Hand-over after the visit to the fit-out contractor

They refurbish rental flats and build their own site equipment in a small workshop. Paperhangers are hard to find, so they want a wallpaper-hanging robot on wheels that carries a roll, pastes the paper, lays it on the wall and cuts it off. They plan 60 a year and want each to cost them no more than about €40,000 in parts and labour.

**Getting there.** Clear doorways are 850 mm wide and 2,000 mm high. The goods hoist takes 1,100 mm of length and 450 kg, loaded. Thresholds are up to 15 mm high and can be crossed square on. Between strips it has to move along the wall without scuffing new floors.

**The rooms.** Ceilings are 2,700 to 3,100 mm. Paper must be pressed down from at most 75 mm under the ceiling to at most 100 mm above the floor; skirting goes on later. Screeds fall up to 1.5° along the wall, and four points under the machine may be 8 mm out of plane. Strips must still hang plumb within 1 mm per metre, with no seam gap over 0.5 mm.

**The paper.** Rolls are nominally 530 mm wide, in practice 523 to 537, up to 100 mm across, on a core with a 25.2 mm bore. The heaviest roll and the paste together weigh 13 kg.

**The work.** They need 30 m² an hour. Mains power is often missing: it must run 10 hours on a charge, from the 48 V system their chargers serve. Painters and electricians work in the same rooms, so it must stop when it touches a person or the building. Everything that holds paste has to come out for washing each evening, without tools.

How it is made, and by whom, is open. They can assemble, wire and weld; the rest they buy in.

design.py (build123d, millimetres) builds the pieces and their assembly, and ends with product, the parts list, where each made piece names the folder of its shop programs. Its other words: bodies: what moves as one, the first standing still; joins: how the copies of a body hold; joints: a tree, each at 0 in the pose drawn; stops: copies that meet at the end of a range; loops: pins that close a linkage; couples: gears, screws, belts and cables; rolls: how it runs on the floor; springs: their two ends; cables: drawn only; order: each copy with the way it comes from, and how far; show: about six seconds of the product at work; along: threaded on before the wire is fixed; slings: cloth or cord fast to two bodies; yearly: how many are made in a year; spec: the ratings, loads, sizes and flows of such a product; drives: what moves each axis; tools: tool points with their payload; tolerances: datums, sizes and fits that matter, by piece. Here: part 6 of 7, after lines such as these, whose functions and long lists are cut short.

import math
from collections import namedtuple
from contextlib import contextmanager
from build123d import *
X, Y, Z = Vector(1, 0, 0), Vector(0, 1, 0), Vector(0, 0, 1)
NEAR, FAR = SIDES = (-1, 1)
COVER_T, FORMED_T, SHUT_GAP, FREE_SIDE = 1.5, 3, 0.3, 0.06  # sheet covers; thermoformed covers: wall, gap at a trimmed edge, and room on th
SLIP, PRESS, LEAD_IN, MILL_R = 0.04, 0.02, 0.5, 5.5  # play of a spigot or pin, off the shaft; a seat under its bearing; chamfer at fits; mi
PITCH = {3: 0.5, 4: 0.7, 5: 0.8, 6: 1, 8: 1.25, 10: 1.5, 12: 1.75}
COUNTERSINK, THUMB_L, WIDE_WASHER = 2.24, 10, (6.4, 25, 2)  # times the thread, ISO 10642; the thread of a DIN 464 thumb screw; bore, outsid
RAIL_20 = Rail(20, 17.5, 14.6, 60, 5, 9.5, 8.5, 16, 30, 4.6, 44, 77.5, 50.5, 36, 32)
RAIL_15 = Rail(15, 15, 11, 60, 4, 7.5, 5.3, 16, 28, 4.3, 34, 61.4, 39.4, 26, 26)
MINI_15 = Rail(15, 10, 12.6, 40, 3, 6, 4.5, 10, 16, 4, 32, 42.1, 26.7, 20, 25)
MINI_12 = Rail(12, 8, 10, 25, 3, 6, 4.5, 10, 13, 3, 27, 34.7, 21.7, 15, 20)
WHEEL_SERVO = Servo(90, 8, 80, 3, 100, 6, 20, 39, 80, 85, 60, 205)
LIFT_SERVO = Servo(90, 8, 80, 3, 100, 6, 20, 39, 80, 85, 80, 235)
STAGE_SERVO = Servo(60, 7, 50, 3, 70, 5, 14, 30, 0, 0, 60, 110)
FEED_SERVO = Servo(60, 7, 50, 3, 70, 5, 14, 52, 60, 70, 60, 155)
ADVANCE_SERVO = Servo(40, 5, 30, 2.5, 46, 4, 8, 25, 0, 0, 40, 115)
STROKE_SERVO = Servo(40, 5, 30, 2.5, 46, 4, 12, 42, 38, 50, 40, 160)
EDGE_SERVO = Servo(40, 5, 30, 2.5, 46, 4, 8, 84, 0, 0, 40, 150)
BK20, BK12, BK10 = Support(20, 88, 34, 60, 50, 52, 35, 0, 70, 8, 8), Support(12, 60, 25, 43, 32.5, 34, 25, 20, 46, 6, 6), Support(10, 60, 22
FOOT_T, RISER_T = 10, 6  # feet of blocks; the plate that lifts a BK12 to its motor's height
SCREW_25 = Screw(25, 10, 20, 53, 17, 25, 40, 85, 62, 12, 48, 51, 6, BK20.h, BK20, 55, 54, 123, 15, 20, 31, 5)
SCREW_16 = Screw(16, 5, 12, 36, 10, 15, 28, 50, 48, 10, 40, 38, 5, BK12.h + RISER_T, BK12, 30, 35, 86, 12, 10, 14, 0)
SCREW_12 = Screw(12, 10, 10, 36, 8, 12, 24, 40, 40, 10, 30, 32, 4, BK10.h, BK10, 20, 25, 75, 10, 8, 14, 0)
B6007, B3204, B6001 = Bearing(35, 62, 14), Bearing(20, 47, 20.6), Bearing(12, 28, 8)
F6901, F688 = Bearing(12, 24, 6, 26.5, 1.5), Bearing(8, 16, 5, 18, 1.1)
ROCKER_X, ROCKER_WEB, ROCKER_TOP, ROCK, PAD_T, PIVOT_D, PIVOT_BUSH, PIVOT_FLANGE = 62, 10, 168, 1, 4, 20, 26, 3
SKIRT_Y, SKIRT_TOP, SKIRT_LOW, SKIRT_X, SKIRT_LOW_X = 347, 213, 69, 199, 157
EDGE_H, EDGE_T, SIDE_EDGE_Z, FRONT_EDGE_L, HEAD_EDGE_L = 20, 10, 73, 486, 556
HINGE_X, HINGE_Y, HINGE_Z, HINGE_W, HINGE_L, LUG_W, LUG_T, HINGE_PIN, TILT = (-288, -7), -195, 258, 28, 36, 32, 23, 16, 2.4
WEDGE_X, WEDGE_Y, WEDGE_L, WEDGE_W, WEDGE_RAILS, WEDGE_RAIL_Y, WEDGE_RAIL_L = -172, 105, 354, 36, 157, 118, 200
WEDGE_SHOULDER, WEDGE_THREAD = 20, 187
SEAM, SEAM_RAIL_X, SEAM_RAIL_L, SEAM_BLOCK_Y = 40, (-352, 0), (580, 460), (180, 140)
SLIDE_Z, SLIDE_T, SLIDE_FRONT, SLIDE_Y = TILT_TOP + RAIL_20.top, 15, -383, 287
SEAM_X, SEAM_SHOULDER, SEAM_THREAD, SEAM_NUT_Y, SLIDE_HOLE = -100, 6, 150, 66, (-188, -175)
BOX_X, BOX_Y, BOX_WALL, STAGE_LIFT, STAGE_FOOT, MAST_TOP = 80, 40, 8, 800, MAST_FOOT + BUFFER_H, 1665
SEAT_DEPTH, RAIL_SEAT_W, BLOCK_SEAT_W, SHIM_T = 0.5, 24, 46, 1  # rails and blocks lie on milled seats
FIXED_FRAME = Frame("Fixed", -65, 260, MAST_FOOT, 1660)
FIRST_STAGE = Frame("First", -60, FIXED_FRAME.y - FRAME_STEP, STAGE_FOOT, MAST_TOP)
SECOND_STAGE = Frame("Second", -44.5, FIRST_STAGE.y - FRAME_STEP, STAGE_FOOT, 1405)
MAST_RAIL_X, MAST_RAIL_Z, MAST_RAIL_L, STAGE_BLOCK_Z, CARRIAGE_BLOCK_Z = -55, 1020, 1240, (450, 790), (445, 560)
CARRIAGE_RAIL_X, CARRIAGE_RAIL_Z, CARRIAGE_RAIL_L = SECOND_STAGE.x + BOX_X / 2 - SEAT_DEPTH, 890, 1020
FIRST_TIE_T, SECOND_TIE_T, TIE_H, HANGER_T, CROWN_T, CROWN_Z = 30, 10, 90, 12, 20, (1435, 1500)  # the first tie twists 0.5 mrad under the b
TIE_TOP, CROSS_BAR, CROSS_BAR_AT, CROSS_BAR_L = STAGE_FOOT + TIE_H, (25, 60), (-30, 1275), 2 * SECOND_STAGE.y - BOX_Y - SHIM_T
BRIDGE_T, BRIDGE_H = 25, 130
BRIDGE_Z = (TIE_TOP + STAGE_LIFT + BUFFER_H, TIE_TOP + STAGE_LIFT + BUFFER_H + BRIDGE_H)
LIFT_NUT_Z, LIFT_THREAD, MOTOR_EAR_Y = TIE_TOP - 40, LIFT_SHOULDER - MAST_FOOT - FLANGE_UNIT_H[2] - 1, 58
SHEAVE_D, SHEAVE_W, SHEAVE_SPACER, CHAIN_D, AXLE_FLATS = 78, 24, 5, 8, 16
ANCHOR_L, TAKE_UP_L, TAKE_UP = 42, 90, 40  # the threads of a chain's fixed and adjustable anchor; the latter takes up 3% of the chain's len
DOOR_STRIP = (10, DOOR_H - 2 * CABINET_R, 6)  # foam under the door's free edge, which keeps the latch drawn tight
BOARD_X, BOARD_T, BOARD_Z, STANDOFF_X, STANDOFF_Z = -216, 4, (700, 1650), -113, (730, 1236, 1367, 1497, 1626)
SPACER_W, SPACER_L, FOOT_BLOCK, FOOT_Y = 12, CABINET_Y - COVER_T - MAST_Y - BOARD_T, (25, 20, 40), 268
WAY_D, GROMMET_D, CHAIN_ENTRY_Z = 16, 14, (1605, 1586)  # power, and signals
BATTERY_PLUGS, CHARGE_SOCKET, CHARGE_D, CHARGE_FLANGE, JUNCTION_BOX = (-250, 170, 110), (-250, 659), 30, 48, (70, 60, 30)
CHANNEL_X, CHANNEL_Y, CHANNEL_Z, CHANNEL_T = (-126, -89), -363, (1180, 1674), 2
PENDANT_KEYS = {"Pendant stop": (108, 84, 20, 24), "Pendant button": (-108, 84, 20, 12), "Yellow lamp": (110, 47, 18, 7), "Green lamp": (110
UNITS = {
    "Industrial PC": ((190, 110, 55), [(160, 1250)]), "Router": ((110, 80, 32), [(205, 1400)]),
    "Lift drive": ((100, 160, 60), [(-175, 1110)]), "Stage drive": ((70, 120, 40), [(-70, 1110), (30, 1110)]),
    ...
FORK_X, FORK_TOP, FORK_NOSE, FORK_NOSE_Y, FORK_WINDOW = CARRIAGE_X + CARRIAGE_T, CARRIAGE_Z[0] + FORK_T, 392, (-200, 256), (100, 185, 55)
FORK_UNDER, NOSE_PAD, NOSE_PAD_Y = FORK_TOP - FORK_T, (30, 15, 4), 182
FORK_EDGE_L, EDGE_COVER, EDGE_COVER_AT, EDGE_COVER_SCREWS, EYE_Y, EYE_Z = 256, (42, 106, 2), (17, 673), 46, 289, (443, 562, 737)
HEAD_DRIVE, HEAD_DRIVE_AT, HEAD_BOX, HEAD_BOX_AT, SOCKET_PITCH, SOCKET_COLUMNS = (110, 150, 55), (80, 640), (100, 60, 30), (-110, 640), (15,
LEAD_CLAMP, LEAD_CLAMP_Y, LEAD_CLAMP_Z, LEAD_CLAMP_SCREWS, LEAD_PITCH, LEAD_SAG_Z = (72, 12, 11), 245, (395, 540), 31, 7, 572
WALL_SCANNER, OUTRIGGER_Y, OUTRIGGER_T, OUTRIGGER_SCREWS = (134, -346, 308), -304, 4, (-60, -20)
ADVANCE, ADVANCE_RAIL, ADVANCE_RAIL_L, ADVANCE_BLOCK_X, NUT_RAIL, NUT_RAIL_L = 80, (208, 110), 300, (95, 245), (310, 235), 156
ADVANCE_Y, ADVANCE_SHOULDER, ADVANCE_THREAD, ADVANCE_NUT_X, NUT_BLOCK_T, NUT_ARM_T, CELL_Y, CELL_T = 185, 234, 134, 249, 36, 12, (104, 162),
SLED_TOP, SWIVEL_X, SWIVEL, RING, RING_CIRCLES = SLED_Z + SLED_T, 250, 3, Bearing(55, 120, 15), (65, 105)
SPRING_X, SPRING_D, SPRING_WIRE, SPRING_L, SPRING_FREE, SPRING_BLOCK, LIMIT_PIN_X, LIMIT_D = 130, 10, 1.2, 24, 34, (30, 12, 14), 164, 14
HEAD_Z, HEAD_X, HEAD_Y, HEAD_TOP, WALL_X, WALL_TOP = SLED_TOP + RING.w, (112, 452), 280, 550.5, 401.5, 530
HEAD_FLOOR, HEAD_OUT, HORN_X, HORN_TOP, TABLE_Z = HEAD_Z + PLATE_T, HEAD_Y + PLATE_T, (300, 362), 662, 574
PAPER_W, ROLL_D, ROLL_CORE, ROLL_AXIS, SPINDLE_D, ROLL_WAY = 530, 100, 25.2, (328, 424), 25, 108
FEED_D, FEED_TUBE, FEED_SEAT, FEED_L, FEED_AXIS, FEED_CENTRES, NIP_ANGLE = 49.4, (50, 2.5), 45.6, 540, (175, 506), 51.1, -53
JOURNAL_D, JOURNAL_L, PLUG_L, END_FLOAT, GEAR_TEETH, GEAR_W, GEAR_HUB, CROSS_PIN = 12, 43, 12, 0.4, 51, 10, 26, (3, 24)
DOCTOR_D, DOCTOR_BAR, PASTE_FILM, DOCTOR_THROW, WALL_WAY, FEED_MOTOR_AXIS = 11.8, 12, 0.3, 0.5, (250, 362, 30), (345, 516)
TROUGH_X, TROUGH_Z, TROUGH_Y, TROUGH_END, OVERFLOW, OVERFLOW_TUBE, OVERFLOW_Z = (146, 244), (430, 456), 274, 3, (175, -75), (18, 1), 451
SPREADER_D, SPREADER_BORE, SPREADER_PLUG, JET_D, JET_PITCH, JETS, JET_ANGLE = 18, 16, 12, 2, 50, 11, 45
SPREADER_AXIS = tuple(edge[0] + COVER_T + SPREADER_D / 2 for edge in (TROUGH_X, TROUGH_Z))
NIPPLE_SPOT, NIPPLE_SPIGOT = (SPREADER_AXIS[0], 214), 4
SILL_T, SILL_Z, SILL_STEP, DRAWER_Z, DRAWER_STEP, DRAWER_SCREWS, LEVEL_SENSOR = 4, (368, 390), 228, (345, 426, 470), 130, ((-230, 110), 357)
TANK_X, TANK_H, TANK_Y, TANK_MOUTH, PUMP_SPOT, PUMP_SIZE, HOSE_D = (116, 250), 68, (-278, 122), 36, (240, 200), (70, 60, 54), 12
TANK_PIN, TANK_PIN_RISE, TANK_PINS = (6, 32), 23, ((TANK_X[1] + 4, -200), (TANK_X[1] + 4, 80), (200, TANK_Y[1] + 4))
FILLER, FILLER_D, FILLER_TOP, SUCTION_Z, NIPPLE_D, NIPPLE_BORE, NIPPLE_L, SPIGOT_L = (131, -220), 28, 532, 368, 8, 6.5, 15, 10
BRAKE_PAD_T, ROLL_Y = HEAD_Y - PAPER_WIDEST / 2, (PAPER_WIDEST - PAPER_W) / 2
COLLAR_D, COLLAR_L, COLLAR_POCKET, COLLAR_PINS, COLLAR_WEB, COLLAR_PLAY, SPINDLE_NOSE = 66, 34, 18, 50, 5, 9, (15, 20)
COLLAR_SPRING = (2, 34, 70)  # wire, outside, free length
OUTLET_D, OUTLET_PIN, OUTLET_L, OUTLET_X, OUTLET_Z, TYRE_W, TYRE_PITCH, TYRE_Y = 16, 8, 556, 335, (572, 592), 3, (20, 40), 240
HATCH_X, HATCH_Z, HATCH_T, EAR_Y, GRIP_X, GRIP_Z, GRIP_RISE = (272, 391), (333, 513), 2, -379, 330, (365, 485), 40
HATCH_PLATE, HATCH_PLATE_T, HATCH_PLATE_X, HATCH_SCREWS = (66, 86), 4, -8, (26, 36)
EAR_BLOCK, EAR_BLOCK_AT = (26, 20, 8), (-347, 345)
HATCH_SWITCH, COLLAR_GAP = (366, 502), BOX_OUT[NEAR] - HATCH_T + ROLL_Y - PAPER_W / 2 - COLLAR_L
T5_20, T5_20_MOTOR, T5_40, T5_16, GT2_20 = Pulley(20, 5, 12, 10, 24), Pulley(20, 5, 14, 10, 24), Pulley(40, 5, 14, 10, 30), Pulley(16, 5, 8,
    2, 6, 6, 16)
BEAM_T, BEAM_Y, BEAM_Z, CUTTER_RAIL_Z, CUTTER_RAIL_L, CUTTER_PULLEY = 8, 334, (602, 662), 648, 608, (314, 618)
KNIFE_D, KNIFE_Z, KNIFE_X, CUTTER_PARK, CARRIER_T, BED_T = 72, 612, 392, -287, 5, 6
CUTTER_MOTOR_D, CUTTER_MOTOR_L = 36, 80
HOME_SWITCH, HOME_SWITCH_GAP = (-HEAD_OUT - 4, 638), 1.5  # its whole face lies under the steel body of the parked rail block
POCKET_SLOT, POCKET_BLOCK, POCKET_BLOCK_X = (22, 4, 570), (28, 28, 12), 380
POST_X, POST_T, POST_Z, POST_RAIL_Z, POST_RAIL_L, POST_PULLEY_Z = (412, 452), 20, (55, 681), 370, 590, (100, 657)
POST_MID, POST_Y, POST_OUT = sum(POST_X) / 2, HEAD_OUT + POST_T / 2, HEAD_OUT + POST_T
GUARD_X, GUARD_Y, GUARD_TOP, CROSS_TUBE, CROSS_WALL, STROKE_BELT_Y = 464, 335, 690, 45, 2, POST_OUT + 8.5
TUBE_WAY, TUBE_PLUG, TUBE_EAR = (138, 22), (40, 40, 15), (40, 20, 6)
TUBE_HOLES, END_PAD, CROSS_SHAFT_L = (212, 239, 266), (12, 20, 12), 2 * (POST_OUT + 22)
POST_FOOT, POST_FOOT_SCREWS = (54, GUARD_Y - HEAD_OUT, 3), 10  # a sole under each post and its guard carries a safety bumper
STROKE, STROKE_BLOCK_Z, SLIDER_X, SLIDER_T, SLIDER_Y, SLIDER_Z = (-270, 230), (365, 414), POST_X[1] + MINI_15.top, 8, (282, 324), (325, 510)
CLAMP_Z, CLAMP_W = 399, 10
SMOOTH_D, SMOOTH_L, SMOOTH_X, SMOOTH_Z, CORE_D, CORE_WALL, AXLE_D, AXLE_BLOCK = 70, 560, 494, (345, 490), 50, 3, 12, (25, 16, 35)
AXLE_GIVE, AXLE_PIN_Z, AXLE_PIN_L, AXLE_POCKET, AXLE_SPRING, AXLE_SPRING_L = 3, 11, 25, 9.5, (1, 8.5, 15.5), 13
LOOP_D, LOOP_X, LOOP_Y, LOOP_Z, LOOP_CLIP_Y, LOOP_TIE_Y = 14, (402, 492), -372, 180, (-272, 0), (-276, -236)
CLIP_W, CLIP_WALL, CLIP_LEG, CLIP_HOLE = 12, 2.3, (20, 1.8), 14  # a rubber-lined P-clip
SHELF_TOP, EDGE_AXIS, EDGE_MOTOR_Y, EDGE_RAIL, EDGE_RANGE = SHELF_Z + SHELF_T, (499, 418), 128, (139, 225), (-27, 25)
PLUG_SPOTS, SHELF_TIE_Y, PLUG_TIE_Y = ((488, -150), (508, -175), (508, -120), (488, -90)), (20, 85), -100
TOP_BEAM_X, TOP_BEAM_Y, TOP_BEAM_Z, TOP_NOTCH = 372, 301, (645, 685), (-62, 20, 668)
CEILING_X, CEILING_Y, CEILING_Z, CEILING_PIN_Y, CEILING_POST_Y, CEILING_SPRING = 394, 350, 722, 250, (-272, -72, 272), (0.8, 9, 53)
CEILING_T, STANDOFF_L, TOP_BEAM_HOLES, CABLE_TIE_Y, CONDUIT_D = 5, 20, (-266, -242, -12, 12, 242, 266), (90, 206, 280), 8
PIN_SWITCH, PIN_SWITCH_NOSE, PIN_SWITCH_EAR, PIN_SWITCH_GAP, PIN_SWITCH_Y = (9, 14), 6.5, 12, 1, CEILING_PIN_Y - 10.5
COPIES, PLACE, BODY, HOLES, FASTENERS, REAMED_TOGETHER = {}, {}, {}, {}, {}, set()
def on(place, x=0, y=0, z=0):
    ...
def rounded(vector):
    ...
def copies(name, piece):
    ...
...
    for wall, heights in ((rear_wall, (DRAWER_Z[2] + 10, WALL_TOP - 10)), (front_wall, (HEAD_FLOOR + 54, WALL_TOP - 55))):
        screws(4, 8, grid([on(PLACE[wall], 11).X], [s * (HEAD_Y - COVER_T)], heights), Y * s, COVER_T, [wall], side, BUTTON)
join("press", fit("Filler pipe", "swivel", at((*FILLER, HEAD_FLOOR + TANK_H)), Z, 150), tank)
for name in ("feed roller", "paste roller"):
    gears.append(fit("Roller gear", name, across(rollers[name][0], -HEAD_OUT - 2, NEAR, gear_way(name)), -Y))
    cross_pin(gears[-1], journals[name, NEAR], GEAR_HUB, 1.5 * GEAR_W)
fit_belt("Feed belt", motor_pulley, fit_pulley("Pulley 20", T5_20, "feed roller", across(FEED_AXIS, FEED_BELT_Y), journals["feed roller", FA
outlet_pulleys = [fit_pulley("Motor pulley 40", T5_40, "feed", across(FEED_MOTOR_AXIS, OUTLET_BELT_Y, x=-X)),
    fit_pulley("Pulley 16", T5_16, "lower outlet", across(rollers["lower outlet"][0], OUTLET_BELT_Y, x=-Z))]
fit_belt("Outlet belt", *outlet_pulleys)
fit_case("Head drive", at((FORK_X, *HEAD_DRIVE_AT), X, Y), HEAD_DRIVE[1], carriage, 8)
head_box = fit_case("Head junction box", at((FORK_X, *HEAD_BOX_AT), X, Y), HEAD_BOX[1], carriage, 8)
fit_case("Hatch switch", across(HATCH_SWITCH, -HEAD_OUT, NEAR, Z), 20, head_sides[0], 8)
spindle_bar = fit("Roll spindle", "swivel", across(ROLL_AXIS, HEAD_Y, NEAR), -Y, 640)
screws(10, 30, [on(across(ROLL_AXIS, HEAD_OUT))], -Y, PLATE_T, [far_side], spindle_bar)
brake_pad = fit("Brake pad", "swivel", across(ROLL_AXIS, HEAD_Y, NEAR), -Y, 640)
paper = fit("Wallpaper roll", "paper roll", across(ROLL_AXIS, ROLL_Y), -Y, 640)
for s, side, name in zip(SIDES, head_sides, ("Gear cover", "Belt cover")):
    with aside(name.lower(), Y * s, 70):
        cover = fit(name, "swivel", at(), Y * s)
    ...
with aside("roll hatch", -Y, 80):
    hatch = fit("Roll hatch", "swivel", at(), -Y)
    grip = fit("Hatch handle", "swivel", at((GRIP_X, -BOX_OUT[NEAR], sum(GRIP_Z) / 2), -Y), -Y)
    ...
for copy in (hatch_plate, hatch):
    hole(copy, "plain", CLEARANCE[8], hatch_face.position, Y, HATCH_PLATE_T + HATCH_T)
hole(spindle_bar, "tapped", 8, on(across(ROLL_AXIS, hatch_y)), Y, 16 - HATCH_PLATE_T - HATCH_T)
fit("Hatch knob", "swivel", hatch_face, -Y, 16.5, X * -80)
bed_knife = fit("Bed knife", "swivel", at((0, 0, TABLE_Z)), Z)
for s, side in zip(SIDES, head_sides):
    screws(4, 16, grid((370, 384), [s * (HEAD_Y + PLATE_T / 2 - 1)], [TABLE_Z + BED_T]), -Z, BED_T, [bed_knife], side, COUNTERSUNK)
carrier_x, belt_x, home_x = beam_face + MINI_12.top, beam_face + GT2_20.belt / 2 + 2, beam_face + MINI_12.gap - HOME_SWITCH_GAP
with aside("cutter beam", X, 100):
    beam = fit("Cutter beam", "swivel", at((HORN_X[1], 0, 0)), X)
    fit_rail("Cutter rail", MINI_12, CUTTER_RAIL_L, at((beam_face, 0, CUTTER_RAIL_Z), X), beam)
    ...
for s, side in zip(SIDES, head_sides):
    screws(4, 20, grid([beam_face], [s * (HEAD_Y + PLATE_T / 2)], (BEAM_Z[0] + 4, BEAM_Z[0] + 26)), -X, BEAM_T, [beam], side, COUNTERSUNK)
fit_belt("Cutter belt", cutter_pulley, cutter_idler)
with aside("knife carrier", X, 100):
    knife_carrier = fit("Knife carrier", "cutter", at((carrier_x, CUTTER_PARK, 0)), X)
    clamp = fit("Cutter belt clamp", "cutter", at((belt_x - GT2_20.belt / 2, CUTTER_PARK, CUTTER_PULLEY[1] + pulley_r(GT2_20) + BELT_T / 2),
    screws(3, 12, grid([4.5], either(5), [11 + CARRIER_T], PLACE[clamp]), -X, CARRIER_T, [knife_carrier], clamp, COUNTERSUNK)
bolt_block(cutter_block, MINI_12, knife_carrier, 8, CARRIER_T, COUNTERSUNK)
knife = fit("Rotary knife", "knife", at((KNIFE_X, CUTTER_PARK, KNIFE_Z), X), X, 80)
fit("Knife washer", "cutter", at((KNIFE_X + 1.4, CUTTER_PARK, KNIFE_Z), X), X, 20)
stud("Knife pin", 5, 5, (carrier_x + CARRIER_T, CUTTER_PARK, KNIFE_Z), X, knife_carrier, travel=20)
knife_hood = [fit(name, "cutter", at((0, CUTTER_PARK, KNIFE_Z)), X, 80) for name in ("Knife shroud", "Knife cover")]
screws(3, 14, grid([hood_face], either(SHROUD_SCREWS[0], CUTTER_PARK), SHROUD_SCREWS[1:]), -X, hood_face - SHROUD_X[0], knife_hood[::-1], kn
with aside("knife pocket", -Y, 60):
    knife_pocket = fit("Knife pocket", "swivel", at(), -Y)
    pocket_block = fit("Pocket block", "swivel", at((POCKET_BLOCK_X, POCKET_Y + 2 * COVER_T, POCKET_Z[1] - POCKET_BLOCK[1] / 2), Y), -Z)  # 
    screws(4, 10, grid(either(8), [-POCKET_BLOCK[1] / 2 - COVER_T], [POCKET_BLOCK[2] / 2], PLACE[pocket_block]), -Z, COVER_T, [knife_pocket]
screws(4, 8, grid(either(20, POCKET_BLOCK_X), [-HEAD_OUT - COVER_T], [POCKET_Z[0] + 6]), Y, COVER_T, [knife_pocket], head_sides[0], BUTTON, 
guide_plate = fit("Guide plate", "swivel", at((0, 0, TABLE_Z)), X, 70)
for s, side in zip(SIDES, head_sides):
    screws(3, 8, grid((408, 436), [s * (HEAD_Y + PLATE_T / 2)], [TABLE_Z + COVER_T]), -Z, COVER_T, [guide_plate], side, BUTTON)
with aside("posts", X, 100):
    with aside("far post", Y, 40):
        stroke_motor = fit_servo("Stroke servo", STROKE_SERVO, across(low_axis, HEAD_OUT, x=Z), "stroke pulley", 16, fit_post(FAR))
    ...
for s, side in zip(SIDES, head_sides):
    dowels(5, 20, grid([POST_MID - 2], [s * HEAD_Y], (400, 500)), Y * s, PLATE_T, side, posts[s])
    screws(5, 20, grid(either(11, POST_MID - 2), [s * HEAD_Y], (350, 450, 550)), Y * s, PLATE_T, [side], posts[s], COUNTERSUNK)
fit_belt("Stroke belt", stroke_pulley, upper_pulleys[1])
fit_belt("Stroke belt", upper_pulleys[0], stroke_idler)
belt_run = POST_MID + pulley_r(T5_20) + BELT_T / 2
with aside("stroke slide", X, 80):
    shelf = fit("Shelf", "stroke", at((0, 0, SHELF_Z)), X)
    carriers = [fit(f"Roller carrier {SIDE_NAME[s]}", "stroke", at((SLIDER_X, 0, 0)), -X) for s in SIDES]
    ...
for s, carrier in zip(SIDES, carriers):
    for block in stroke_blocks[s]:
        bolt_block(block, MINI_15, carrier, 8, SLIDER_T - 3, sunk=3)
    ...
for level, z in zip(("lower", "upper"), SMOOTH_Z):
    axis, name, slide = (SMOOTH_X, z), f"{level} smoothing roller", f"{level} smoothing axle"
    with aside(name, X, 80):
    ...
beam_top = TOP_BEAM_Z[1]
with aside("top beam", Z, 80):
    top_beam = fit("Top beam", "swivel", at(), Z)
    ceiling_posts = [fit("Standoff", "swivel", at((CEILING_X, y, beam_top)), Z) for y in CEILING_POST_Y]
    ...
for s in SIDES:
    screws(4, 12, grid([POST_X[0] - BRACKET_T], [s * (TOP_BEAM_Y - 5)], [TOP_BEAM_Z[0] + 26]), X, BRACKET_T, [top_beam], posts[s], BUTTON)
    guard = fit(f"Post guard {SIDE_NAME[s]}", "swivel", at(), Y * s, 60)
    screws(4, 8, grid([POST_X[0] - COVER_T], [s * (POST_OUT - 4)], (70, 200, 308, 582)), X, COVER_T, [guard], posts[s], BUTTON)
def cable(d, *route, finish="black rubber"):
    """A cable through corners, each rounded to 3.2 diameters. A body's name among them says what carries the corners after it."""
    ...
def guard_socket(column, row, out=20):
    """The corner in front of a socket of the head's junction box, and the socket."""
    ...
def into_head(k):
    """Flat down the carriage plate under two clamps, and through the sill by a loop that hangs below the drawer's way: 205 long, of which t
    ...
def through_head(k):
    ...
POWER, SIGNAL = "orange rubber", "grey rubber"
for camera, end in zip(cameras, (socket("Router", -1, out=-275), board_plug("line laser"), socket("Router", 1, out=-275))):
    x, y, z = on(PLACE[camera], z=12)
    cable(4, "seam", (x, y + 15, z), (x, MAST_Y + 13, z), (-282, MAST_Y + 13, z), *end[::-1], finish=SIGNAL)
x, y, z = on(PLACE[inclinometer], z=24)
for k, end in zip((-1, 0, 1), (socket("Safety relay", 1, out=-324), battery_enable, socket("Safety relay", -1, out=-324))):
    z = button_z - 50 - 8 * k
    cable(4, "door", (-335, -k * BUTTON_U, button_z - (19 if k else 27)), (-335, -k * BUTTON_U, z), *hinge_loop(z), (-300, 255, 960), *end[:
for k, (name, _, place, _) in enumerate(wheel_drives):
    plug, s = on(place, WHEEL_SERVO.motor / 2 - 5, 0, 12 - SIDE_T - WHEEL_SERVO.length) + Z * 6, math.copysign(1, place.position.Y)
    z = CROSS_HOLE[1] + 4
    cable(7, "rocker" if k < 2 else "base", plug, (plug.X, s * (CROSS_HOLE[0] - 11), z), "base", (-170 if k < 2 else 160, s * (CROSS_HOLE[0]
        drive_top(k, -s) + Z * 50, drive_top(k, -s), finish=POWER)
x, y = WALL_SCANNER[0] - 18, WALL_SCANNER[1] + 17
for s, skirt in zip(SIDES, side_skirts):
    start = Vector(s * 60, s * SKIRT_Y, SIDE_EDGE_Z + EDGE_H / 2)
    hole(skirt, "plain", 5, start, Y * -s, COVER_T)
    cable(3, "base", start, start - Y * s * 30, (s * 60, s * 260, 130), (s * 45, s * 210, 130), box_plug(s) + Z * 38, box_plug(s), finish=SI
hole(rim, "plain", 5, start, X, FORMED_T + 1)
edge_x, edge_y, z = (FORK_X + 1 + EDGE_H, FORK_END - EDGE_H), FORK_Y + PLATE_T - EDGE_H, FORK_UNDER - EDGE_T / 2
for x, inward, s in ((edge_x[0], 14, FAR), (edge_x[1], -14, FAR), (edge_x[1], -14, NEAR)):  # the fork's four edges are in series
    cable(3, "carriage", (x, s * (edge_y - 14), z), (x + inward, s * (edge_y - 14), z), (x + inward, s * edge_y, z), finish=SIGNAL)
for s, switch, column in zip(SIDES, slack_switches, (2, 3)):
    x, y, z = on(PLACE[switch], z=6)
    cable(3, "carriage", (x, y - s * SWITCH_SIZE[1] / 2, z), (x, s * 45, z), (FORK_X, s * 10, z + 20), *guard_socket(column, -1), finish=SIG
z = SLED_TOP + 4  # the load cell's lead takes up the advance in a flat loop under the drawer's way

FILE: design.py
stroke_plug = on(PLACE[stroke_motor[0]], STROKE_SERVO.motor / 2, 0, TUBE_WAY[0] - HEAD_OUT)
cable(6, *through_head(2), (POST_MID, 262, 325), (POST_MID, 262, 165), (POST_MID, TUBE_WAY[0], 165), stroke_plug, finish=POWER)
x, z = POST_MID - EDGE_H / 2, POST_PULLEY_Z[0] - (CROSS_TUBE + EDGE_T) / 2
cable(3, *through_head(6), (WALL_X + 28, 275, 325), (WALL_X + 2, 275, 200), (WALL_X + 2, 250, z), (x, 250, z), finish=SIGNAL)
for s in SIDES:  # the two foot bumpers are in series with the cross tube's edge
    heel = Vector(GUARD_X - POST_FOOT[0], s * POST_Y, POST_Z[0] - POST_FOOT[2] - EDGE_T / 2)
    cable(3, "swivel", (x, s * 270, z), (heel.X - 11, s * 270, z), heel - X * 11, heel, finish=SIGNAL)
cable(4, *into_head(4), (ROLL_AXIS[0], WALL_WAY[0] - 4, 352), (ROLL_AXIS[0], 60, 350), (ROLL_AXIS[0], 12, 350), finish=SIGNAL)
cable(4, *through_head(5), (WALL_X + 10, 200, 420), (WALL_X + 10, 200, 490), (WALL_X + 10, 182, 490), finish=SIGNAL)
cable(4, "swivel", (WALL_X + 10, 158, 490), (WALL_X + 10, -158, 490), finish=SIGNAL)
cable(6, *through_head(3), (WALL_X + 32, 150, 375), finish=POWER)
clip_z, conduit_end = HEAD_Z - LOOP_D / 2 - CLIP_WALL, Vector(LOOP_X[1], -222, SHELF_TOP + LOOP_D / 2 + 0.05)
cable(LOOP_D, "swivel", (WALL_X + 32, 150, 375), (LOOP_X[0] + 14, 90, clip_z), (LOOP_X[0], 40, clip_z), (LOOP_X[0], LOOP_Y, clip_z), (LOOP_X[0], LOOP_Y, LOOP_Z),
    (LOOP_X[1], LOOP_Y, LOOP_Z), "stroke", (LOOP_X[1], LOOP_Y, conduit_end.Z), conduit_end)
for k, (x, y) in enumerate(PLUG_SPOTS):
    cable(4, "stroke", conduit_end, *([(x, -195, SHELF_TOP + 23), (x, y - 42, SHELF_TOP + 23)] if k > 1 else [(x, -203, SHELF_TOP + 10)]),
        (x, y - 22, SHELF_TOP + 10))
    cable(4, "stroke", (x, y + 22, SHELF_TOP + 10), *[(x, y + 40, SHELF_TOP + 23 + k), (x, -60, SHELF_TOP + 23 + k)] * (k < 2),
        (EDGE_AXIS[0] + (x - 498) / 2, EDGE_MOTOR_Y - EDGE_SERVO.length, EDGE_AXIS[1]))


def over_head(start, corner, end):
    """Aslant over the paste box to the carriage. It hangs clear of the paper, and the advance draws it up."""
    low = [Vector(start) + (Vector(corner) - Vector(start)) * share for share in (0.45, 0.9)]
    return [start, (low[0].X, low[0].Y, LEAD_SAG_Z), "carriage", (low[1].X, low[1].Y, LEAD_SAG_Z), corner, end]


drive_front = lambda z: [(FORK_X + HEAD_DRIVE[2] + out, HEAD_DRIVE_AT[0], z) for out in (25, 0)]
cable(5, "swivel", (300, -CUTTER_PULLEY[0], CUTTER_PULLEY[1] + CUTTER_MOTOR_D / 2), *over_head((300, -CUTTER_PULLEY[0], 672), *drive_front(684)))
cable(3, "swivel", (home_x - 30, *HOME_SWITCH), *over_head((320, *HOME_SWITCH), *drive_front(670)), finish=SIGNAL)
cable(4, "swivel", (CEILING_X - 9, 55, beam_top + 9), *over_head((350, 55, beam_top + 9), *guard_socket(2, 1)), finish=SIGNAL)
for s, inner in zip(SIDES, (TOP_NOTCH[0] - 18, 80)):  # the outer ceiling switches' leads lie in conduits on the top beam
    x, z, y = POST_X[0] - CONDUIT_D / 2 - 3, beam_top + CONDUIT_D / 2 + 0.05, s * PIN_SWITCH_Y
    cable(3, "swivel", (CEILING_X - PIN_SWITCH[0] / 2, y, z + 5), (TOP_BEAM_X + 4, y, z + 5), (TOP_BEAM_X + 4, s * (TOP_BEAM_Y + 6), z + 5),
        (x, s * (TOP_BEAM_Y + 6), z), (x, s * (TOP_BEAM_Y - 8), z), finish=SIGNAL)
    cable(CONDUIT_D, "swivel", (x, s * (TOP_BEAM_Y - 8), z), (x, inner, z))
    cable(3, "swivel", (x, inner, z), (x, inner - s * 10, z), (x + 2, inner - s * 10, z + 22), *over_head((350, inner - s * 10, z + 22), *guard_socket(2 + s, 1)),
        finish=SIGNAL)
x, z = HATCH_SWITCH
cable(3, "swivel", (x - 10, -301, z), (306, -301, z), (306, -301, 560), (HEAD_X[0], -301, 560), "carriage", (HEAD_X[0] - 10, -90, 550), *guard_socket(5, -1),
    finish=SIGNAL)

# Paste hoses 8 x 12, each end under a spring clip that fingers open; they are listed among the cables, without their clips
spigot_x, suction_y = PUMP_SPOT[0] - PUMP_SIZE[0] / 2 - SPIGOT_L, 2 * PUMP_SPOT[1] - NIPPLE_SPOT[1]
cable(HOSE_D, "swivel", (NIPPLE_SPOT[0], TANK_Y[1] + NIPPLE_L, SUCTION_Z), (NIPPLE_SPOT[0], suction_y, SUCTION_Z), (spigot_x, suction_y, SUCTION_Z), finish="clear")
cable(HOSE_D, "swivel", (spigot_x, NIPPLE_SPOT[1], SUCTION_Z), (*NIPPLE_SPOT, SUCTION_Z), (*NIPPLE_SPOT, TROUGH_Z[0] - NIPPLE_L), finish="clear")


# ---------------------------------------------------------------- use

SLINGS = [[energy_chain, "seam", "carriage"]]  # the energy chain folds between them
TOOLS = [
    {"on": paper, "at": [ROLL_AXIS[0], ROLL_Y, ROLL_AXIS[1]], "payload_kg": 13},  # the heaviest roll and the paste
    {"on": sleeve, "at": [SMOOTH_X, 0, SMOOTH_Z[1]], "payload_kg": 0},
]
FLOWS = [  # the pump lies between the two
    {"of": "paste", "bar": 0.1, "in": [*FILLER, FILLER_TOP], "out": [NIPPLE_SPOT[0], TANK_Y[1] + NIPPLE_L - 1, SUCTION_Z], "bore": 4},
    {"of": "paste", "bar": 1, "in": [*NIPPLE_SPOT, TROUGH_Z[0] - NIPPLE_L + 1], "out": [SPREADER_AXIS[0], -(JETS // 2) * JET_PITCH, SPREADER_AXIS[1]], "bore": 4},
]
SPEC = {"size": [None, None, 1750], "grams": 380000, "volts": 48, "run_hours": 10, "flows": FLOWS}


def fed(paper_mm):
    return round(paper_mm * 360 / (math.pi * FEED_D))


LEAD = 650  # the paper that hangs before the rollers when they meet the wall

SHOW = [
    {"move": {"roll": 250, "wedge": 20, "seam": 25, "stroke": 45, "feed": fed(200)}, "seconds": 1.2},
    {"move": {"stroke": STROKE[0], "feed": fed(LEAD)}, "seconds": 0.8},
    {"move": {"advance": ADVANCE, "seam rollers": EDGE_RANGE[1]}, "seconds": 0.5},
    {"move": {"stroke": 0}, "seconds": 0.5},
    {"move": {"lift": STAGE_LIFT, "feed": fed(LEAD + 3 * STAGE_LIFT)}, "seconds": 2.2, "steady": True},
    {"move": {"cutter": -2 * CUTTER_PARK}, "seconds": 0.6},
    {"move": {"stroke": STROKE[1]}, "seconds": 0.4},
    {"move": {"advance": 0}, "seconds": 0.3},
    {"move": {"lift": 0, "stroke": 0, "cutter": 0, "seam": 0, "wedge": 0, "seam rollers": 0}, "seconds": 1},
]


def made(folder, material, finish, **more):
    return {"folder": folder, "material": material, "finish": finish, **more}


def bought(what, material, finish, grams, threads=(), **more):
    return {"bought": what, "material": material, "finish": finish, "grams": grams, **({"threads": list(threads)} if threads else {}), **more}


def male(d, length):
    return [{"male": True, "d": d, "pitch": PITCH[d], "from": [0, 0, 0], "to": [0, 0, -length]}]


def lock_thread(screw, is_male):
    return [{"male": is_male, "d": screw.journal, "pitch": 1, "from": [0, 0, -screw.journal_l if is_male else -screw.unit.length - 8],
        "to": [0, 0, -screw.unit.length + 2 * is_male]}]


def panel_thread(is_male):
    return [{"male": is_male, "d": 22, "pitch": 1.5, "from": [0, 0, -13 if is_male else -11], "to": [0, 0, -0.5 * is_male]}]


def pulley_name(pulley):
    return f"toothed pulley {'T5' if pulley.pitch == 5 else 'GT2'}-{pulley.teeth}, short hub, bored to {pulley.bore}"


def idler_name(pulley):
    """It comes with its bearing pressed in, which runs on the shoulder screw; the two are drawn as one"""
    return (f"toothed idler {'T5' if pulley.pitch == 5 else 'GT2'}-{pulley.teeth}, without hub, "
        f"on a PTFE-lined bush ISO 3547, {pulley.bore} x {pulley.bore + 2} x {pulley.belt + 2}")


def with_tapped_holes(pieces):
    """Lists with each bought piece the tapped holes that the fitting screws into."""
    for name, piece in pieces.items():
        for (kind, d, point, way), depth in HOLES.get(name, {}).items():
            if kind == "tapped" and "bought" in piece:
                piece.setdefault("threads", []).append({"male": False, "d": d, "pitch": PITCH[d], "from": point,
                    "to": rounded(Vector(point) + Vector(way) * (depth + 1))})
    return pieces


def ball_screw(screw):
    return f"ball screw and nut {screw.d} x {screw.lead}, C7"


def fixed_support(screw):
    return f"fixed support unit BK{screw.unit.size} for a {screw.journal} mm journal, paired angular-contact bearings, with lock nut"


def floating_support(screw):
    return f"floating support unit {f'BF{screw.unit.size}' if screw.unit.tail_l else 'UCFL204'} for a {screw.tail} mm journal, sealed ball bearing"


GUIDE_20, GUIDE_15 = "profile rail and carriage 20, standard, 17.8 kN, cut to length", "profile rail and carriage 15, standard, 11.4 kN, cut to length"
GUIDE_MINI_15, GUIDE_MINI_12 = "profile rail and carriage miniature 15, standard, 4.61 kN, cut to length", "profile rail and carriage miniature 12, standard, 2.84 kN, cut to length"
MECANUM = "Mecanum wheel 203 x 96, 8 polyurethane rollers on needle bearings, heavy duty, 250 kg"
WHEEL_UNIT = "servo motor 48 V 400 W with absolute encoder, brake and planetary gearbox 50:1, 55 N m at its shaft"
STAGE_UNIT = "servo motor 48 V 200 W, 0.64 N m, with multi-turn absolute encoder and brake 1.3 N m"
LIFT_UNIT = "servo motor 48 V 750 W with multi-turn absolute encoder, brake and planetary gearbox 5:1, 11.3 N m at its shaft"
ADVANCE_UNIT = "servo motor 48 V 100 W, 0.32 N m, with multi-turn absolute encoder and brake 0.32 N m"
STROKE_UNIT = "servo motor 48 V 100 W with multi-turn absolute encoder, brake and planetary gearbox 10:1, 2.9 N m at its shaft"
FEED_UNIT = "servo motor 48 V 200 W with absolute encoder and planetary gearbox 10:1, 5.8 N m at its shaft"
EDGE_UNIT = "servo motor 48 V 100 W, 0.32 N m, with multi-turn absolute encoder, lead screw Tr8 x 2 and brass nut"
CUTTER_UNIT = "planetary gear motor 36 mm, 24 V, 600 rpm, 0.4 N m, with encoder"
SWIVEL_BEARING = "slewing ring with crossed rollers, bore 55, outside 120, with relieved faces"
PENDANT = "teach pendant with 10-inch touch screen, stop button, start button, two lamps and wall dock, 24 V 12 W"
STOP_BUTTON, START_BUTTON = "emergency stop button 22 mm, 30 mm head, twist release", "push button 22 mm, momentary, raised"
LATCH, DOOR_HINGE = "flush swing-handle latch 40 x 118, quarter turn with detent, snap-in", "lift-off flag hinge 80 x 2.5, offset, screwed"

if __name__ == "__main__":
    assembly = Compound(children=[
        *copies("Nut M4", make_nut(4)),  # Nut M4
        *copies("Nut M8", make_nut(8)),  # Nut M8
        *copies("Lock nut M8", make_nut(8, True)),  # Lock nut M8
        *copies("Wide washer", make_ring(*WIDE_WASHER)),  # Wide washer
        *copies("Cross pin", make_spring_pin(*CROSS_PIN)),  # Cross pin
        *copies("Thumb screw", make_thumb_screw()),  # Thumb screw
        *copies("Dowel 6x16", make_dowel(6, 16)),  # Dowel 6x16
        *copies("Dowel 5x20", make_dowel(5, 20)),  # Dowel 5x20
        *copies("Dowel 5x16", make_dowel(5, 16)),  # Dowel 5x16
        *copies("Grommet 8", make_grommet(8, COVER_T)),  # Grommet 8
        *copies("Grommet 30", make_grommet(30, COVER_T)),  # Grommet 30
        *copies("Plate grommet", make_grommet(GROMMET_D, BOARD_T)),  # Plate grommet
        *copies("Grommet 40", make_grommet(40, BOARD_T)),  # Grommet 40
        *copies("Stop buffer", make_buffer()),  # Stop buffer
        *copies("Rail block 20", make_rail_block(RAIL_20, "Rail block 20")),  # Rail block 20
        *copies("Rail block 15", make_rail_block(RAIL_15, "Rail block 15")),  # Rail block 15
        *copies("Miniature block 15", make_rail_block(MINI_15, "Miniature block 15")),  # Miniature block 15
        *copies("Miniature block 12", make_rail_block(MINI_12, "Miniature block 12")),  # Miniature block 12
        *copies("Screw key", make_screw_key(SCREW_25)),  # Screw key
        *copies("Ball nut 25", make_ball_nut(SCREW_25)),  # Ball nut 25
        *copies("Fixed support 25", make_support(SCREW_25, True)),  # Fixed support 25
        *copies("Fixed support sleeve 25", make_support_sleeve(SCREW_25, True)),  # Fixed support sleeve 25
        *copies("Floating support 25", make_flange_support(SCREW_25)),  # Floating support 25
        *copies("Floating support ring 25", make_support_sleeve(SCREW_25, False)),  # Floating support ring 25
        *copies("Coupling 25", make_coupling(SCREW_25, LIFT_SERVO)),  # Coupling 25
        *copies("Motor block 90", make_motor_block(SCREW_25, LIFT_SERVO)),  # Motor block 90
        *copies("Ball nut 16", make_ball_nut(SCREW_16)),  # Ball nut 16
        *copies("Fixed support 16", make_support(SCREW_16, True)),  # Fixed support 16
        *copies("Fixed support sleeve 16", make_support_sleeve(SCREW_16, True)),  # Fixed support sleeve 16
        *copies("Coupling 16", make_coupling(SCREW_16, STAGE_SERVO)),  # Coupling 16
        *copies("Motor block 60", make_motor_block(SCREW_16, STAGE_SERVO)),  # Motor block 60
        *copies("Floating support 16", make_support(SCREW_16, False)),  # Floating support 16
        *copies("Floating support ring 16", make_support_sleeve(SCREW_16, False)),  # Floating support ring 16
        *copies("Fixed support riser", make_plate(BK12.w, BK12.length, RISER_T, "Fixed support riser", 0)),  # Fixed support riser
        *copies("Floating support riser", make_plate(BK12.w, BK12.tail_l, RISER_T, "Floating support riser", 0)),  # Floating support riser
        *copies("Ball nut 12", make_ball_nut(SCREW_12)),  # Ball nut 12
        *copies("Fixed support 12", make_support(SCREW_12, True)),  # Fixed support 12
        *copies("Fixed support sleeve 12", make_support_sleeve(SCREW_12, True)),  # Fixed support sleeve 12
        *copies("Coupling 12", make_coupling(SCREW_12, ADVANCE_SERVO)),  # Coupling 12
        *copies("Motor block 40", make_motor_block(SCREW_12, ADVANCE_SERVO)),  # Motor block 40
        *copies("Floating support 12", make_support(SCREW_12, False)),  # Floating support 12
        *copies("Floating support ring 12", make_support_sleeve(SCREW_12, False)),  # Floating support ring 12
        *copies("Chassis side", make_chassis_side()),  # Chassis side
        *copies("Cross plate", make_cross_plate()),  # Cross plate
        *copies("End plate", make_end_plate()),  # End plate
        *copies("Deck", make_deck()),  # Deck
        *copies("Floor pan", make_floor_pan()),  # Floor pan
        *copies("Rocker web", make_rocker_web()),  # Rocker web
        *copies("Rocker end", make_rocker_end()),  # Rocker end
        *copies("Rocker pin", make_rocker_pin()),  # Rocker pin
        *copies("Rocker bush", make_flanged_bush(PIVOT_D, PIVOT_BUSH, ROCKER_WEB, 32, PIVOT_FLANGE)),  # Rocker bush
        *copies("Circlip 20", make_circlip(19, 25, 1.2)),  # Circlip 20
        *copies("Rocker pad", make_rocker_pad()),  # Rocker pad
        *copies("Wheel housing", make_wheel_housing()),  # Wheel housing
        *copies("Wheel hub", make_wheel_hub()),  # Wheel hub
        *copies("Hub circlip", make_circlip(33, 41, 1.5)),  # Hub circlip
        *copies("Hub bearing outer ring", make_outer_ring(B6007)),  # Hub bearing outer ring
        *copies("Hub bearing inner ring", make_inner_ring(B6007)),  # Hub bearing inner ring
        *copies("Wheel servo", make_servo(WHEEL_SERVO)),  # Wheel servo
        *copies("Wheel servo shaft", make_servo_shaft(WHEEL_SERVO)),  # Wheel servo shaft
        *copies("Hub plug", make_hub_plug()),  # Hub plug
        *copies("Mecanum face right", make_wheel(1, "Mecanum face right", True)),  # Mecanum face right
        *copies("Mecanum face left", make_wheel(-1, "Mecanum face left", True)),  # Mecanum face left
        *copies("Mecanum wheel right", make_wheel(1, "Mecanum wheel right")),  # Mecanum wheel right
        *copies("Mecanum wheel left", make_wheel(-1, "Mecanum wheel left")),  # Mecanum wheel left
        *copies("Mecanum roller", make_wheel_roller()),  # Mecanum roller
        *copies("Side skirt", make_side_skirt()),  # Side skirt
        *copies("Arch liner right", make_arch_liner(NEAR, "Arch liner right")),  # Arch liner right
        *copies("Arch liner left", make_arch_liner(FAR, "Arch liner left")),  # Arch liner left
        *copies("Nose skirt", make_nose_skirt()),  # Nose skirt
        *copies("Tail skirt", make_tail_skirt()),  # Tail skirt
        *copies("Fender", make_fender()),  # Fender
        *copies("Rim", make_rim()),  # Rim
        *copies("Side safety edge", make_safety_edge(2 * SKIRT_LOW_X)),  # Side safety edge
        *copies("Front safety edge", make_safety_edge(FRONT_EDGE_L)),  # Front safety edge
        *copies("Head safety edge", make_safety_edge(HEAD_EDGE_L)),  # Head safety edge
        *copies("Fork safety edge", make_safety_edge(FORK_EDGE_L)),  # Fork safety edge
        *copies("Corner scanner", make_scanner()),  # Corner scanner
        *copies("Scanner arm", make_scanner_arm()),  # Scanner arm
        *copies("Wheel drive", make_case(85, 130, 40, "Wheel drive", True)),  # Wheel drive
        *copies("Junction box", make_case(*JUNCTION_BOX, "Junction box")),  # Junction box
        *copies("Head junction box", make_head_box()),  # Head junction box
        *copies("Stage plate", make_stage_plate()),  # Stage plate
        *copies("Hinge block", make_hinge_block()),  # Hinge block
        *copies("Hinge lug", make_hinge_lug()),  # Hinge lug
        *copies("Hinge bush", make_flanged_bush(HINGE_PIN, HINGE_PIN + 4, LUG_T - 1, 24, 2)),  # Hinge bush
        *copies("Hinge pin", make_shoulder_screw(HINGE_PIN, LUG_T + 2.4, 12, 18)),  # Hinge pin
        *copies("Wedge bar", make_wedge_bar()),  # Wedge bar
        *copies("Cam follower", make_cam_follower()),  # Cam follower
        *copies("Ramp", make_ramp()),  # Ramp
        *copies("Tilt plate", make_tilt_plate()),  # Tilt plate
        *copies("Seam nut block", make_seam_nut_block()),  # Seam nut block
        *copies("Slide plate", make_slide_plate()),  # Slide plate
        *copies("Wedge rail", make_rail(RAIL_15, WEDGE_RAIL_L)),  # Wedge rail
        *copies("Front seam rail", make_rail(RAIL_20, SEAM_RAIL_L[0])),  # Front seam rail
        *copies("Rear seam rail", make_rail(RAIL_20, SEAM_RAIL_L[1])),  # Rear seam rail
        *copies("Wedge ball screw", make_ball_screw(SCREW_16, WEDGE_THREAD)),  # Wedge ball screw
        *copies("Seam ball screw", make_ball_screw(SCREW_16, SEAM_THREAD)),  # Seam ball screw
        *copies("Wedge servo", make_servo(STAGE_SERVO)),  # Wedge servo
        *copies("Wedge servo shaft", make_servo_shaft(STAGE_SERVO)),  # Wedge servo shaft
        *copies("Seam servo", make_servo(STAGE_SERVO)),  # Seam servo
        *copies("Seam servo shaft", make_servo_shaft(STAGE_SERVO)),  # Seam servo shaft
        *copies("Fixed upright near", make_upright(FIXED_FRAME, NEAR)),  # Fixed upright near
        *copies("Fixed upright far", make_upright(FIXED_FRAME, FAR)),  # Fixed upright far
        *copies("First upright near", make_upright(FIRST_STAGE, NEAR)),  # First upright near
        *copies("First upright far", make_upright(FIRST_STAGE, FAR)),  # First upright far
        *copies("Second upright near", make_upright(SECOND_STAGE, NEAR)),  # Second upright near
        *copies("Second upright far", make_upright(SECOND_STAGE, FAR)),  # Second upright far
        *copies("Mast rail", make_rail(RAIL_20, MAST_RAIL_L)),  # Mast rail
        *copies("Carriage rail", make_rail(RAIL_20, CARRIAGE_RAIL_L)),  # Carriage rail
        *copies("Bridge", make_tie(FIXED_FRAME, *BRIDGE_Z, BRIDGE_T, "Bridge")),  # Bridge

        *copies("First stage tie", make_tie(FIRST_STAGE, STAGE_FOOT, TIE_TOP, FIRST_TIE_T, "First stage tie")),  # First stage tie
        *copies("Second stage tie", make_tie(SECOND_STAGE, STAGE_FOOT, TIE_TOP, SECOND_TIE_T, "Second stage tie")),  # Second stage tie
        *copies("Second stage cross bar", make_block(*CROSS_BAR, CROSS_BAR_L, "Second stage cross bar")),  # Second stage cross bar
        *copies("Cross bar shim", make_plate(*CROSS_BAR, SHIM_T, "Cross bar shim")),  # Cross bar shim
        *copies("Anchor hanger", make_hanger()),  # Anchor hanger
        *copies("First stage crown", make_crown()),  # First stage crown
        *copies("Gusset near", make_gusset(NEAR, "Gusset near")),  # Gusset near
        *copies("Gusset far", make_gusset(FAR, "Gusset far")),  # Gusset far
        *copies("Sheave", make_sheave()),  # Sheave
        *copies("Sheave bearing outer ring", make_outer_ring(B3204)),  # Sheave bearing outer ring
        *copies("Sheave bearing inner ring", make_inner_ring(B3204)),  # Sheave bearing inner ring
        *copies("Sheave spacer", make_ring(20.2, 27, SHEAVE_SPACER)),  # Sheave spacer
        *copies("Lower sheave axle", make_sheave_axle(True)),  # Lower sheave axle
        *copies("Upper sheave axle", make_sheave_axle(False)),  # Upper sheave axle
        *copies("Anchor lug", make_anchor_lug()),  # Anchor lug
        *copies("Chain anchor", make_chain_anchor(ANCHOR_L)),  # Chain anchor
        *copies("Take-up anchor", make_chain_anchor(TAKE_UP_L)),  # Take-up anchor
        *copies("Lift nut block", make_lift_nut_block()),  # Lift nut block
        *copies("Lift ball screw", make_ball_screw(SCREW_25, LIFT_THREAD)),  # Lift ball screw
        *copies("Lift servo", make_servo(LIFT_SERVO)),  # Lift servo
        *copies("Lift servo shaft", make_servo_shaft(LIFT_SERVO)),  # Lift servo shaft
        *copies("Seam camera", make_sensor(36, 50, 28, "Seam camera", 24)),  # Seam camera
        *copies("Line laser", make_sensor(30, 40, 28, "Line laser", 16)),  # Line laser
        *copies("Inclinometer", make_sensor(40, 50, 24, "Inclinometer")),  # Inclinometer
        *copies("Cabinet side near", make_cabinet_side(NEAR, "Cabinet side near")),  # Cabinet side near
        *copies("Cabinet side far", make_cabinet_side(FAR, "Cabinet side far")),  # Cabinet side far
        *copies("Roof", make_roof()),  # Roof
        *copies("Front panel", make_front_panel()),  # Front panel
        *copies("Battery cover", make_bulge()),  # Battery cover
        *copies("Weld nut", make_nut(4)),  # Weld nut
        *copies("Cover catch", make_cover_catch()),  # Cover catch
        *copies("Roof lidar", make_lidar()),  # Roof lidar
        *copies("Door", make_door()),  # Door
        *copies("Pendant recess", make_tub()),  # Pendant recess
        *copies("Pendant hook", make_pendant_hook()),  # Pendant hook
        *copies("Pendant", make_pendant()),  # Pendant
        *copies("Pendant screen", make_pendant_screen()),  # Pendant screen
        *copies("Pendant stop", make_key(*PENDANT_KEYS["Pendant stop"][2:], 30)),  # Pendant stop
        *copies("Pendant button", make_key(*PENDANT_KEYS["Pendant button"][2:])),  # Pendant button
        *copies("Yellow lamp", make_key(*PENDANT_KEYS["Yellow lamp"][2:])),  # Yellow lamp
        *copies("Green lamp", make_key(*PENDANT_KEYS["Green lamp"][2:])),  # Green lamp
        *copies("Stop button body", make_bezel(11)),  # Stop button body
        *copies("Stop button head", make_key(22, 28, 30)),  # Stop button head
        *copies("Start button body", make_bezel(14)),  # Start button body
        *copies("Start button cap", make_key(22, 8)),  # Start button cap
        *copies("Contact block", make_contact_block(20, 38)),  # Contact block
        *copies("Main switch", make_isolator()),  # Main switch
        *copies("Main switch block", make_contact_block(46, 54)),  # Main switch block
        *copies("Door latch", make_latch()),  # Door latch
        *copies("Door latch spindle", make_latch_spindle()),  # Door latch spindle
        *copies("Latch tongue", make_latch_tongue()),  # Latch tongue
        *copies("Door stop strip", make_plate(*DOOR_STRIP, "Door stop strip", 0)),  # Door stop strip
        *copies("Hinge bar", make_hinge_bar()),  # Hinge bar
        *copies("Door hinge fixed leaf", make_hinge_leaf(False, "Door hinge fixed leaf")),  # Door hinge fixed leaf
        *copies("Door hinge moving leaf", make_hinge_leaf(True, "Door hinge moving leaf")),  # Door hinge moving leaf
        *copies("Mounting plate", make_mounting_plate()),  # Mounting plate
        *copies("Cabinet spacer", make_block(SPACER_W, SPACER_W, SPACER_L, "Cabinet spacer")),  # Cabinet spacer
        *copies("Cabinet foot", make_block(*FOOT_BLOCK, "Cabinet foot")),  # Cabinet foot
        *copies("Standoff", make_standoff(5, STANDOFF_L, "Standoff")),  # Standoff
        *copies("Board standoff", make_standoff(3, 10, "Board standoff", 4)),  # Board standoff
        *copies("Fan", make_fan()),  # Fan
        *copies("Fan guard", make_fan_guard()),  # Fan guard
        *copies("Output board", make_output_board()),  # Output board
        *copies("Battery", make_battery()),  # Battery
        *copies("Charging socket", make_charge_socket()),  # Charging socket
        *copies("Industrial PC", make_case(*UNITS["Industrial PC"][0], "Industrial PC", True)),  # Industrial PC
        *copies("Motion controller", make_case(*UNITS["Motion controller"][0], "Motion controller")),  # Motion controller
        *copies("Router", make_case(*UNITS["Router"][0], "Router")),  # Router
        *copies("Lift drive", make_case(*UNITS["Lift drive"][0], "Lift drive", True)),  # Lift drive
        *copies("Stage drive", make_case(*UNITS["Stage drive"][0], "Stage drive", True)),  # Stage drive
        *copies("Braking resistor", make_case(*UNITS["Braking resistor"][0], "Braking resistor")),  # Braking resistor
        *copies("Converter", make_case(*UNITS["Converter"][0], "Converter", True)),  # Converter
        *copies("Safety relay", make_case(*UNITS["Safety relay"][0], "Safety relay")),  # Safety relay
        *copies("Contactor", make_case(*UNITS["Contactor"][0], "Contactor")),  # Contactor
        *copies("Fuse box", make_case(*UNITS["Fuse box"][0], "Fuse box")),  # Fuse box
        *copies("Chain channel", make_channel()),  # Chain channel
        *copies("Chain grommet", make_grommet(GROMMET_D, CHANNEL_T + COVER_T)),  # Chain grommet
        *copies("Energy chain", make_energy_chain()),  # Energy chain
        *copies("Carriage plate", make_carriage_plate()),  # Carriage plate
        *copies("Fork floor", make_fork_floor()),  # Fork floor
        *copies("Fork cheek near", make_fork_cheek("Fork cheek near")),  # Fork cheek near
        *copies("Fork cheek far", make_fork_cheek("Fork cheek far")),  # Fork cheek far
        *copies("Scanner bracket", make_scanner_bracket()),  # Scanner bracket
        *copies("Scanner spacer", make_ring(5.3, 12, -OUTRIGGER_Y - SLIDE_Y)),  # Scanner spacer
        *copies("Nose pad", make_plate(*NOSE_PAD, "Nose pad")),  # Nose pad
        *copies("Chain bracket", make_chain_bracket()),  # Chain bracket
        *copies("Carriage edge cover", make_plate(*EDGE_COVER, "Carriage edge cover", 3)),  # Carriage edge cover
        *copies("Laser bracket", make_laser_bracket()),  # Laser bracket
        *copies("Lead clamp", make_lead_clamp()),  # Lead clamp
        *copies("Parking pin", make_parking_pin()),  # Parking pin
        *copies("Safety switch", make_switch("Safety switch")),  # Safety switch
        *copies("Head drive", make_case(*HEAD_DRIVE, "Head drive", True)),  # Head drive
        *copies("Advance rail", make_rail(RAIL_15, ADVANCE_RAIL_L)),  # Advance rail
        *copies("Nut rail", make_rail(RAIL_15, NUT_RAIL_L)),  # Nut rail
        *copies("Advance ball screw", make_ball_screw(SCREW_12, ADVANCE_THREAD)),  # Advance ball screw
        *copies("Advance servo", make_servo(ADVANCE_SERVO)),  # Advance servo
        *copies("Advance servo shaft", make_servo_shaft(ADVANCE_SERVO)),  # Advance servo shaft
        *copies("Advance nut block", make_advance_nut_block()),  # Advance nut block
        *copies("Load cell", make_load_cell()),  # Load cell
        *copies("Advance plate", make_sled()),  # Advance plate
        *copies("Swivel stop", make_rod(LIMIT_D, HEAD_FLOOR - SLED_TOP - 1, "Swivel stop")),  # Swivel stop
        *copies("Swivel bearing outer ring", make_swivel_ring(True, "Swivel bearing outer ring")),  # Swivel bearing outer ring
        *copies("Swivel bearing inner ring", make_swivel_ring(False, "Swivel bearing inner ring")),  # Swivel bearing inner ring
        *copies("Spring block", make_spring_block()),  # Spring block
        *copies("Centring spring", make_ring(SPRING_D - 2 * SPRING_WIRE, SPRING_D, SPRING_L)),  # Centring spring
        *copies("Head floor", make_head_floor()),  # Head floor
        *copies("Sill", make_sill()),  # Sill
        *copies("Sill grommet", make_grommet(WALL_WAY[2], SILL_T)),  # Sill grommet
        *copies("Head side near", make_head_side(NEAR, "Head side near")),  # Head side near
        *copies("Head side far", make_head_side(FAR, "Head side far")),  # Head side far
        *copies("Feed motor plate", make_motor_plate()),  # Feed motor plate
        *copies("Head wall", make_head_wall(HEAD_FLOOR, "Head wall")),  # Head wall
        *copies("Rear wall", make_head_wall(DRAWER_Z[2] + 1, "Rear wall")),  # Rear wall
        *copies("Roller tube", make_roller_tube()),  # Roller tube
        *copies("Roller journal", make_roller_journal()),  # Roller journal
        *copies("Roller bearing outer ring", make_outer_ring(F6901)),  # Roller bearing outer ring
        *copies("Roller bearing inner ring", make_inner_ring(F6901)),  # Roller bearing inner ring
        *copies("Outlet bearing outer ring", make_outer_ring(F688)),  # Outlet bearing outer ring
        *copies("Outlet bearing inner ring", make_inner_ring(F688)),  # Outlet bearing inner ring
        *copies("Roller gear", make_gear()),  # Roller gear
        *copies("Pulley 20", make_pulley(T5_20, "Pulley 20")),  # Pulley 20
        *copies("Motor pulley 20", make_pulley(T5_20_MOTOR, "Motor pulley 20", keyed=True)),  # Motor pulley 20
        *copies("Motor pulley 40", make_pulley(T5_40, "Motor pulley 40", keyed=True)),  # Motor pulley 40
        *copies("Stroke pulley", make_pulley(T5_20, "Stroke pulley", keyed=True)),  # Stroke pulley
        *copies("Pulley 16", make_pulley(T5_16, "Pulley 16")),  # Pulley 16
        *copies("Cutter pulley", make_pulley(GT2_20, "Cutter pulley")),  # Cutter pulley
        *copies("Cutter idler", make_pulley(GT2_20, "Cutter idler", 0)),  # Cutter idler
        *copies("Stroke idler", make_pulley(T5_20, "Stroke idler", 0)),  # Stroke idler
        *copies("Feed belt", make_belt(T5_20_MOTOR, T5_20, math.dist(FEED_MOTOR_AXIS, FEED_AXIS))),  # Feed belt
        *copies("Outlet belt", make_belt(T5_40, T5_16, math.dist(FEED_MOTOR_AXIS, (OUTLET_X, OUTLET_Z[0])))),  # Outlet belt
        *copies("Cutter belt", make_belt(GT2_20, GT2_20, 2 * CUTTER_PULLEY[0])),  # Cutter belt
        *copies("Feed servo", make_servo(FEED_SERVO)),  # Feed servo
        *copies("Feed servo shaft", make_servo_shaft(FEED_SERVO)),  # Feed servo shaft
        *copies("Doctor rod", make_rod(DOCTOR_D, 2 * HEAD_Y, "Doctor rod")),  # Doctor rod
        *copies("Outlet roller", make_outlet_roller()),  # Outlet roller
        *copies("Outlet pin", make_dowel(OUTLET_PIN, 30)),  # Outlet pin
        *copies("Outlet drive pin", make_dowel(OUTLET_PIN, 70)),  # Outlet drive pin
        *copies("Outlet ring", make_ring(OUTLET_D + 0.1, OUTLET_Z[1] - OUTLET_Z[0] + 0.2, TYRE_W)),  # Outlet ring
        *copies("Trough nipple", make_nipple()),  # Trough nipple
        *copies("Trough", make_trough()),  # Trough
        *copies("Trough end", make_trough_end()),  # Trough end
        *copies("Spreader pipe", make_spreader()),  # Spreader pipe
        *copies("Spreader plug", make_spreader_plug()),  # Spreader plug
        *copies("Drawer front", make_drawer_front()),  # Drawer front
        *copies("Overflow pipe", make_ring(OVERFLOW_TUBE[0] - 2 * OVERFLOW_TUBE[1], OVERFLOW_TUBE[0], OVERFLOW_Z - TROUGH_Z[0] + 2)),  # Overflow pipe
        *copies("Paste tank", make_tank()),  # Paste tank
        *copies("Tank pin", make_dowel(*TANK_PIN)),  # Tank pin
        *copies("Filler pipe", make_filler_pipe()),  # Filler pipe
        *copies("Paste pump", make_pump()),  # Paste pump
        *copies("Level sensor", make_sensor(14, 18, 18, "Level sensor")),  # Level sensor
        *copies("Paper sensor", make_sensor(14, 24, 12, "Paper sensor", 8)),  # Paper sensor
        *copies("Roll spindle", make_roll_spindle()),  # Roll spindle
        *copies("Brake pad", make_ring(SPINDLE_D + 1, 70, BRAKE_PAD_T)),  # Brake pad
        *copies("Wallpaper roll", make_rod(ROLL_D, PAPER_W, "Wallpaper roll", ROLL_CORE)),  # Wallpaper roll
        *copies("Roll collar", make_roll_collar()),  # Roll collar
        *copies("Collar spring", make_ring(COLLAR_SPRING[1] - 2 * COLLAR_SPRING[0], COLLAR_SPRING[1], COLLAR_GAP + COLLAR_POCKET)),  # Collar spring
        *copies("Collar pin", make_shoulder_screw(6, HATCH_T + COLLAR_GAP + COLLAR_WEB + COLLAR_PLAY, 5, HATCH_PLATE_T)),  # Collar pin
        *copies("Roll hatch", make_hatch()),  # Roll hatch
        *copies("Hatch plate", make_hatch_plate()),  # Hatch plate
        *copies("Ear block", make_plate(*EAR_BLOCK, "Ear block", 2)),  # Ear block
        *copies("Hatch handle", make_grip()),  # Hatch handle
        *copies("Hatch knob", make_knob()),  # Hatch knob
        *copies("Hatch switch", make_sensor(14, 20, 22, "Hatch switch")),  # Hatch switch
        *copies("Belt hood", make_belt_hood()),  # Belt hood
        *copies("Gear cover", make_box_cover(NEAR, "Gear cover")),  # Gear cover
        *copies("Hatch surround", make_hatch_surround()),  # Hatch surround
        *copies("Belt cover", make_box_cover(FAR, "Belt cover")),  # Belt cover
        *copies("Cutter beam", make_cutter_beam()),  # Cutter beam
        *copies("Cutter rail", make_rail(MINI_12, CUTTER_RAIL_L)),  # Cutter rail
        *copies("Cutter motor", make_cutter_motor()),  # Cutter motor
        *copies("Cutter motor shaft", make_cutter_shaft()),  # Cutter motor shaft
        *copies("Knife carrier", make_knife_carrier()),  # Knife carrier
        *copies("Cutter belt clamp", make_belt_clamp(20, 11, 11, GT2_20.belt, "Cutter belt clamp")),  # Cutter belt clamp
        *copies("Rotary knife", make_knife()),  # Rotary knife
        *copies("Knife washer", make_ring(8.4, 16, 0.5)),  # Knife washer
        *copies("Knife pin", make_shoulder_screw(8, 6, 5, 5)),  # Knife pin
        *copies("Knife shroud", make_knife_hood(False)),  # Knife shroud
        *copies("Knife cover", make_knife_hood(True)),  # Knife cover
        *copies("Knife pocket", make_knife_pocket()),  # Knife pocket
        *copies("Pocket block", make_plate(*POCKET_BLOCK, "Pocket block", 0)),  # Pocket block
        *copies("Cutter home switch", make_ring(0, 6.5, 30)),  # Cutter home switch
        *copies("Cutter idler pin", make_shoulder_screw(6, 9.2, 5, 7)),  # Cutter idler pin
        *copies("Bed knife", make_bed_knife()),  # Bed knife
        *copies("Guide plate", make_guide_plate()),  # Guide plate
        *copies("Post near", make_post(NEAR, "Post near")),  # Post near
        *copies("Post far", make_post(FAR, "Post far")),  # Post far
        *copies("Post foot", make_plate(*POST_FOOT, "Post foot", 3)),  # Post foot
        *copies("Foot bumper", make_plate(*POST_FOOT[:2], EDGE_T, "Foot bumper", 3)),  # Foot bumper
        *copies("Post rail", make_rail(MINI_15, POST_RAIL_L)),  # Post rail
        *copies("Rail end pad", make_plate(*END_PAD, "Rail end pad")),  # Rail end pad
        *copies("Stroke servo", make_servo(STROKE_SERVO)),  # Stroke servo
        *copies("Stroke servo shaft", make_servo_shaft(STROKE_SERVO)),  # Stroke servo shaft
        *copies("Stroke belt", make_belt(T5_20, T5_20, POST_PULLEY_Z[1] - POST_PULLEY_Z[0])),  # Stroke belt
        *copies("Stroke idler pin", make_shoulder_screw(12, 14.7, 8, 12)),  # Stroke idler pin
        *copies("Cross shaft", make_rod(T5_20.bore - SLIP, CROSS_SHAFT_L, "Cross shaft", lead_in=LEAD_IN)),  # Cross shaft
        *copies("Stroke belt clamp", make_belt_clamp(30, CLAMP_W, 13, T5_20.belt, "Stroke belt clamp")),  # Stroke belt clamp
        *copies("Clamp spacer", make_ring(3.2, 6, SLIDER_X - belt_run + 3 - CLAMP_W)),  # Clamp spacer
        *copies("Cross tube", make_cross_tube()),  # Cross tube
        *copies("Tube plug", make_block(*TUBE_PLUG, "Tube plug")),  # Tube plug
        *copies("Tube ear", make_plate(*TUBE_EAR, "Tube ear", 0)),  # Tube ear
        *copies("Axle block", make_axle_block()),  # Axle block
        *copies("Axle pin", make_shoulder_screw(6, AXLE_PIN_L, 5, SLIDER_T - 0.5)),  # Axle pin
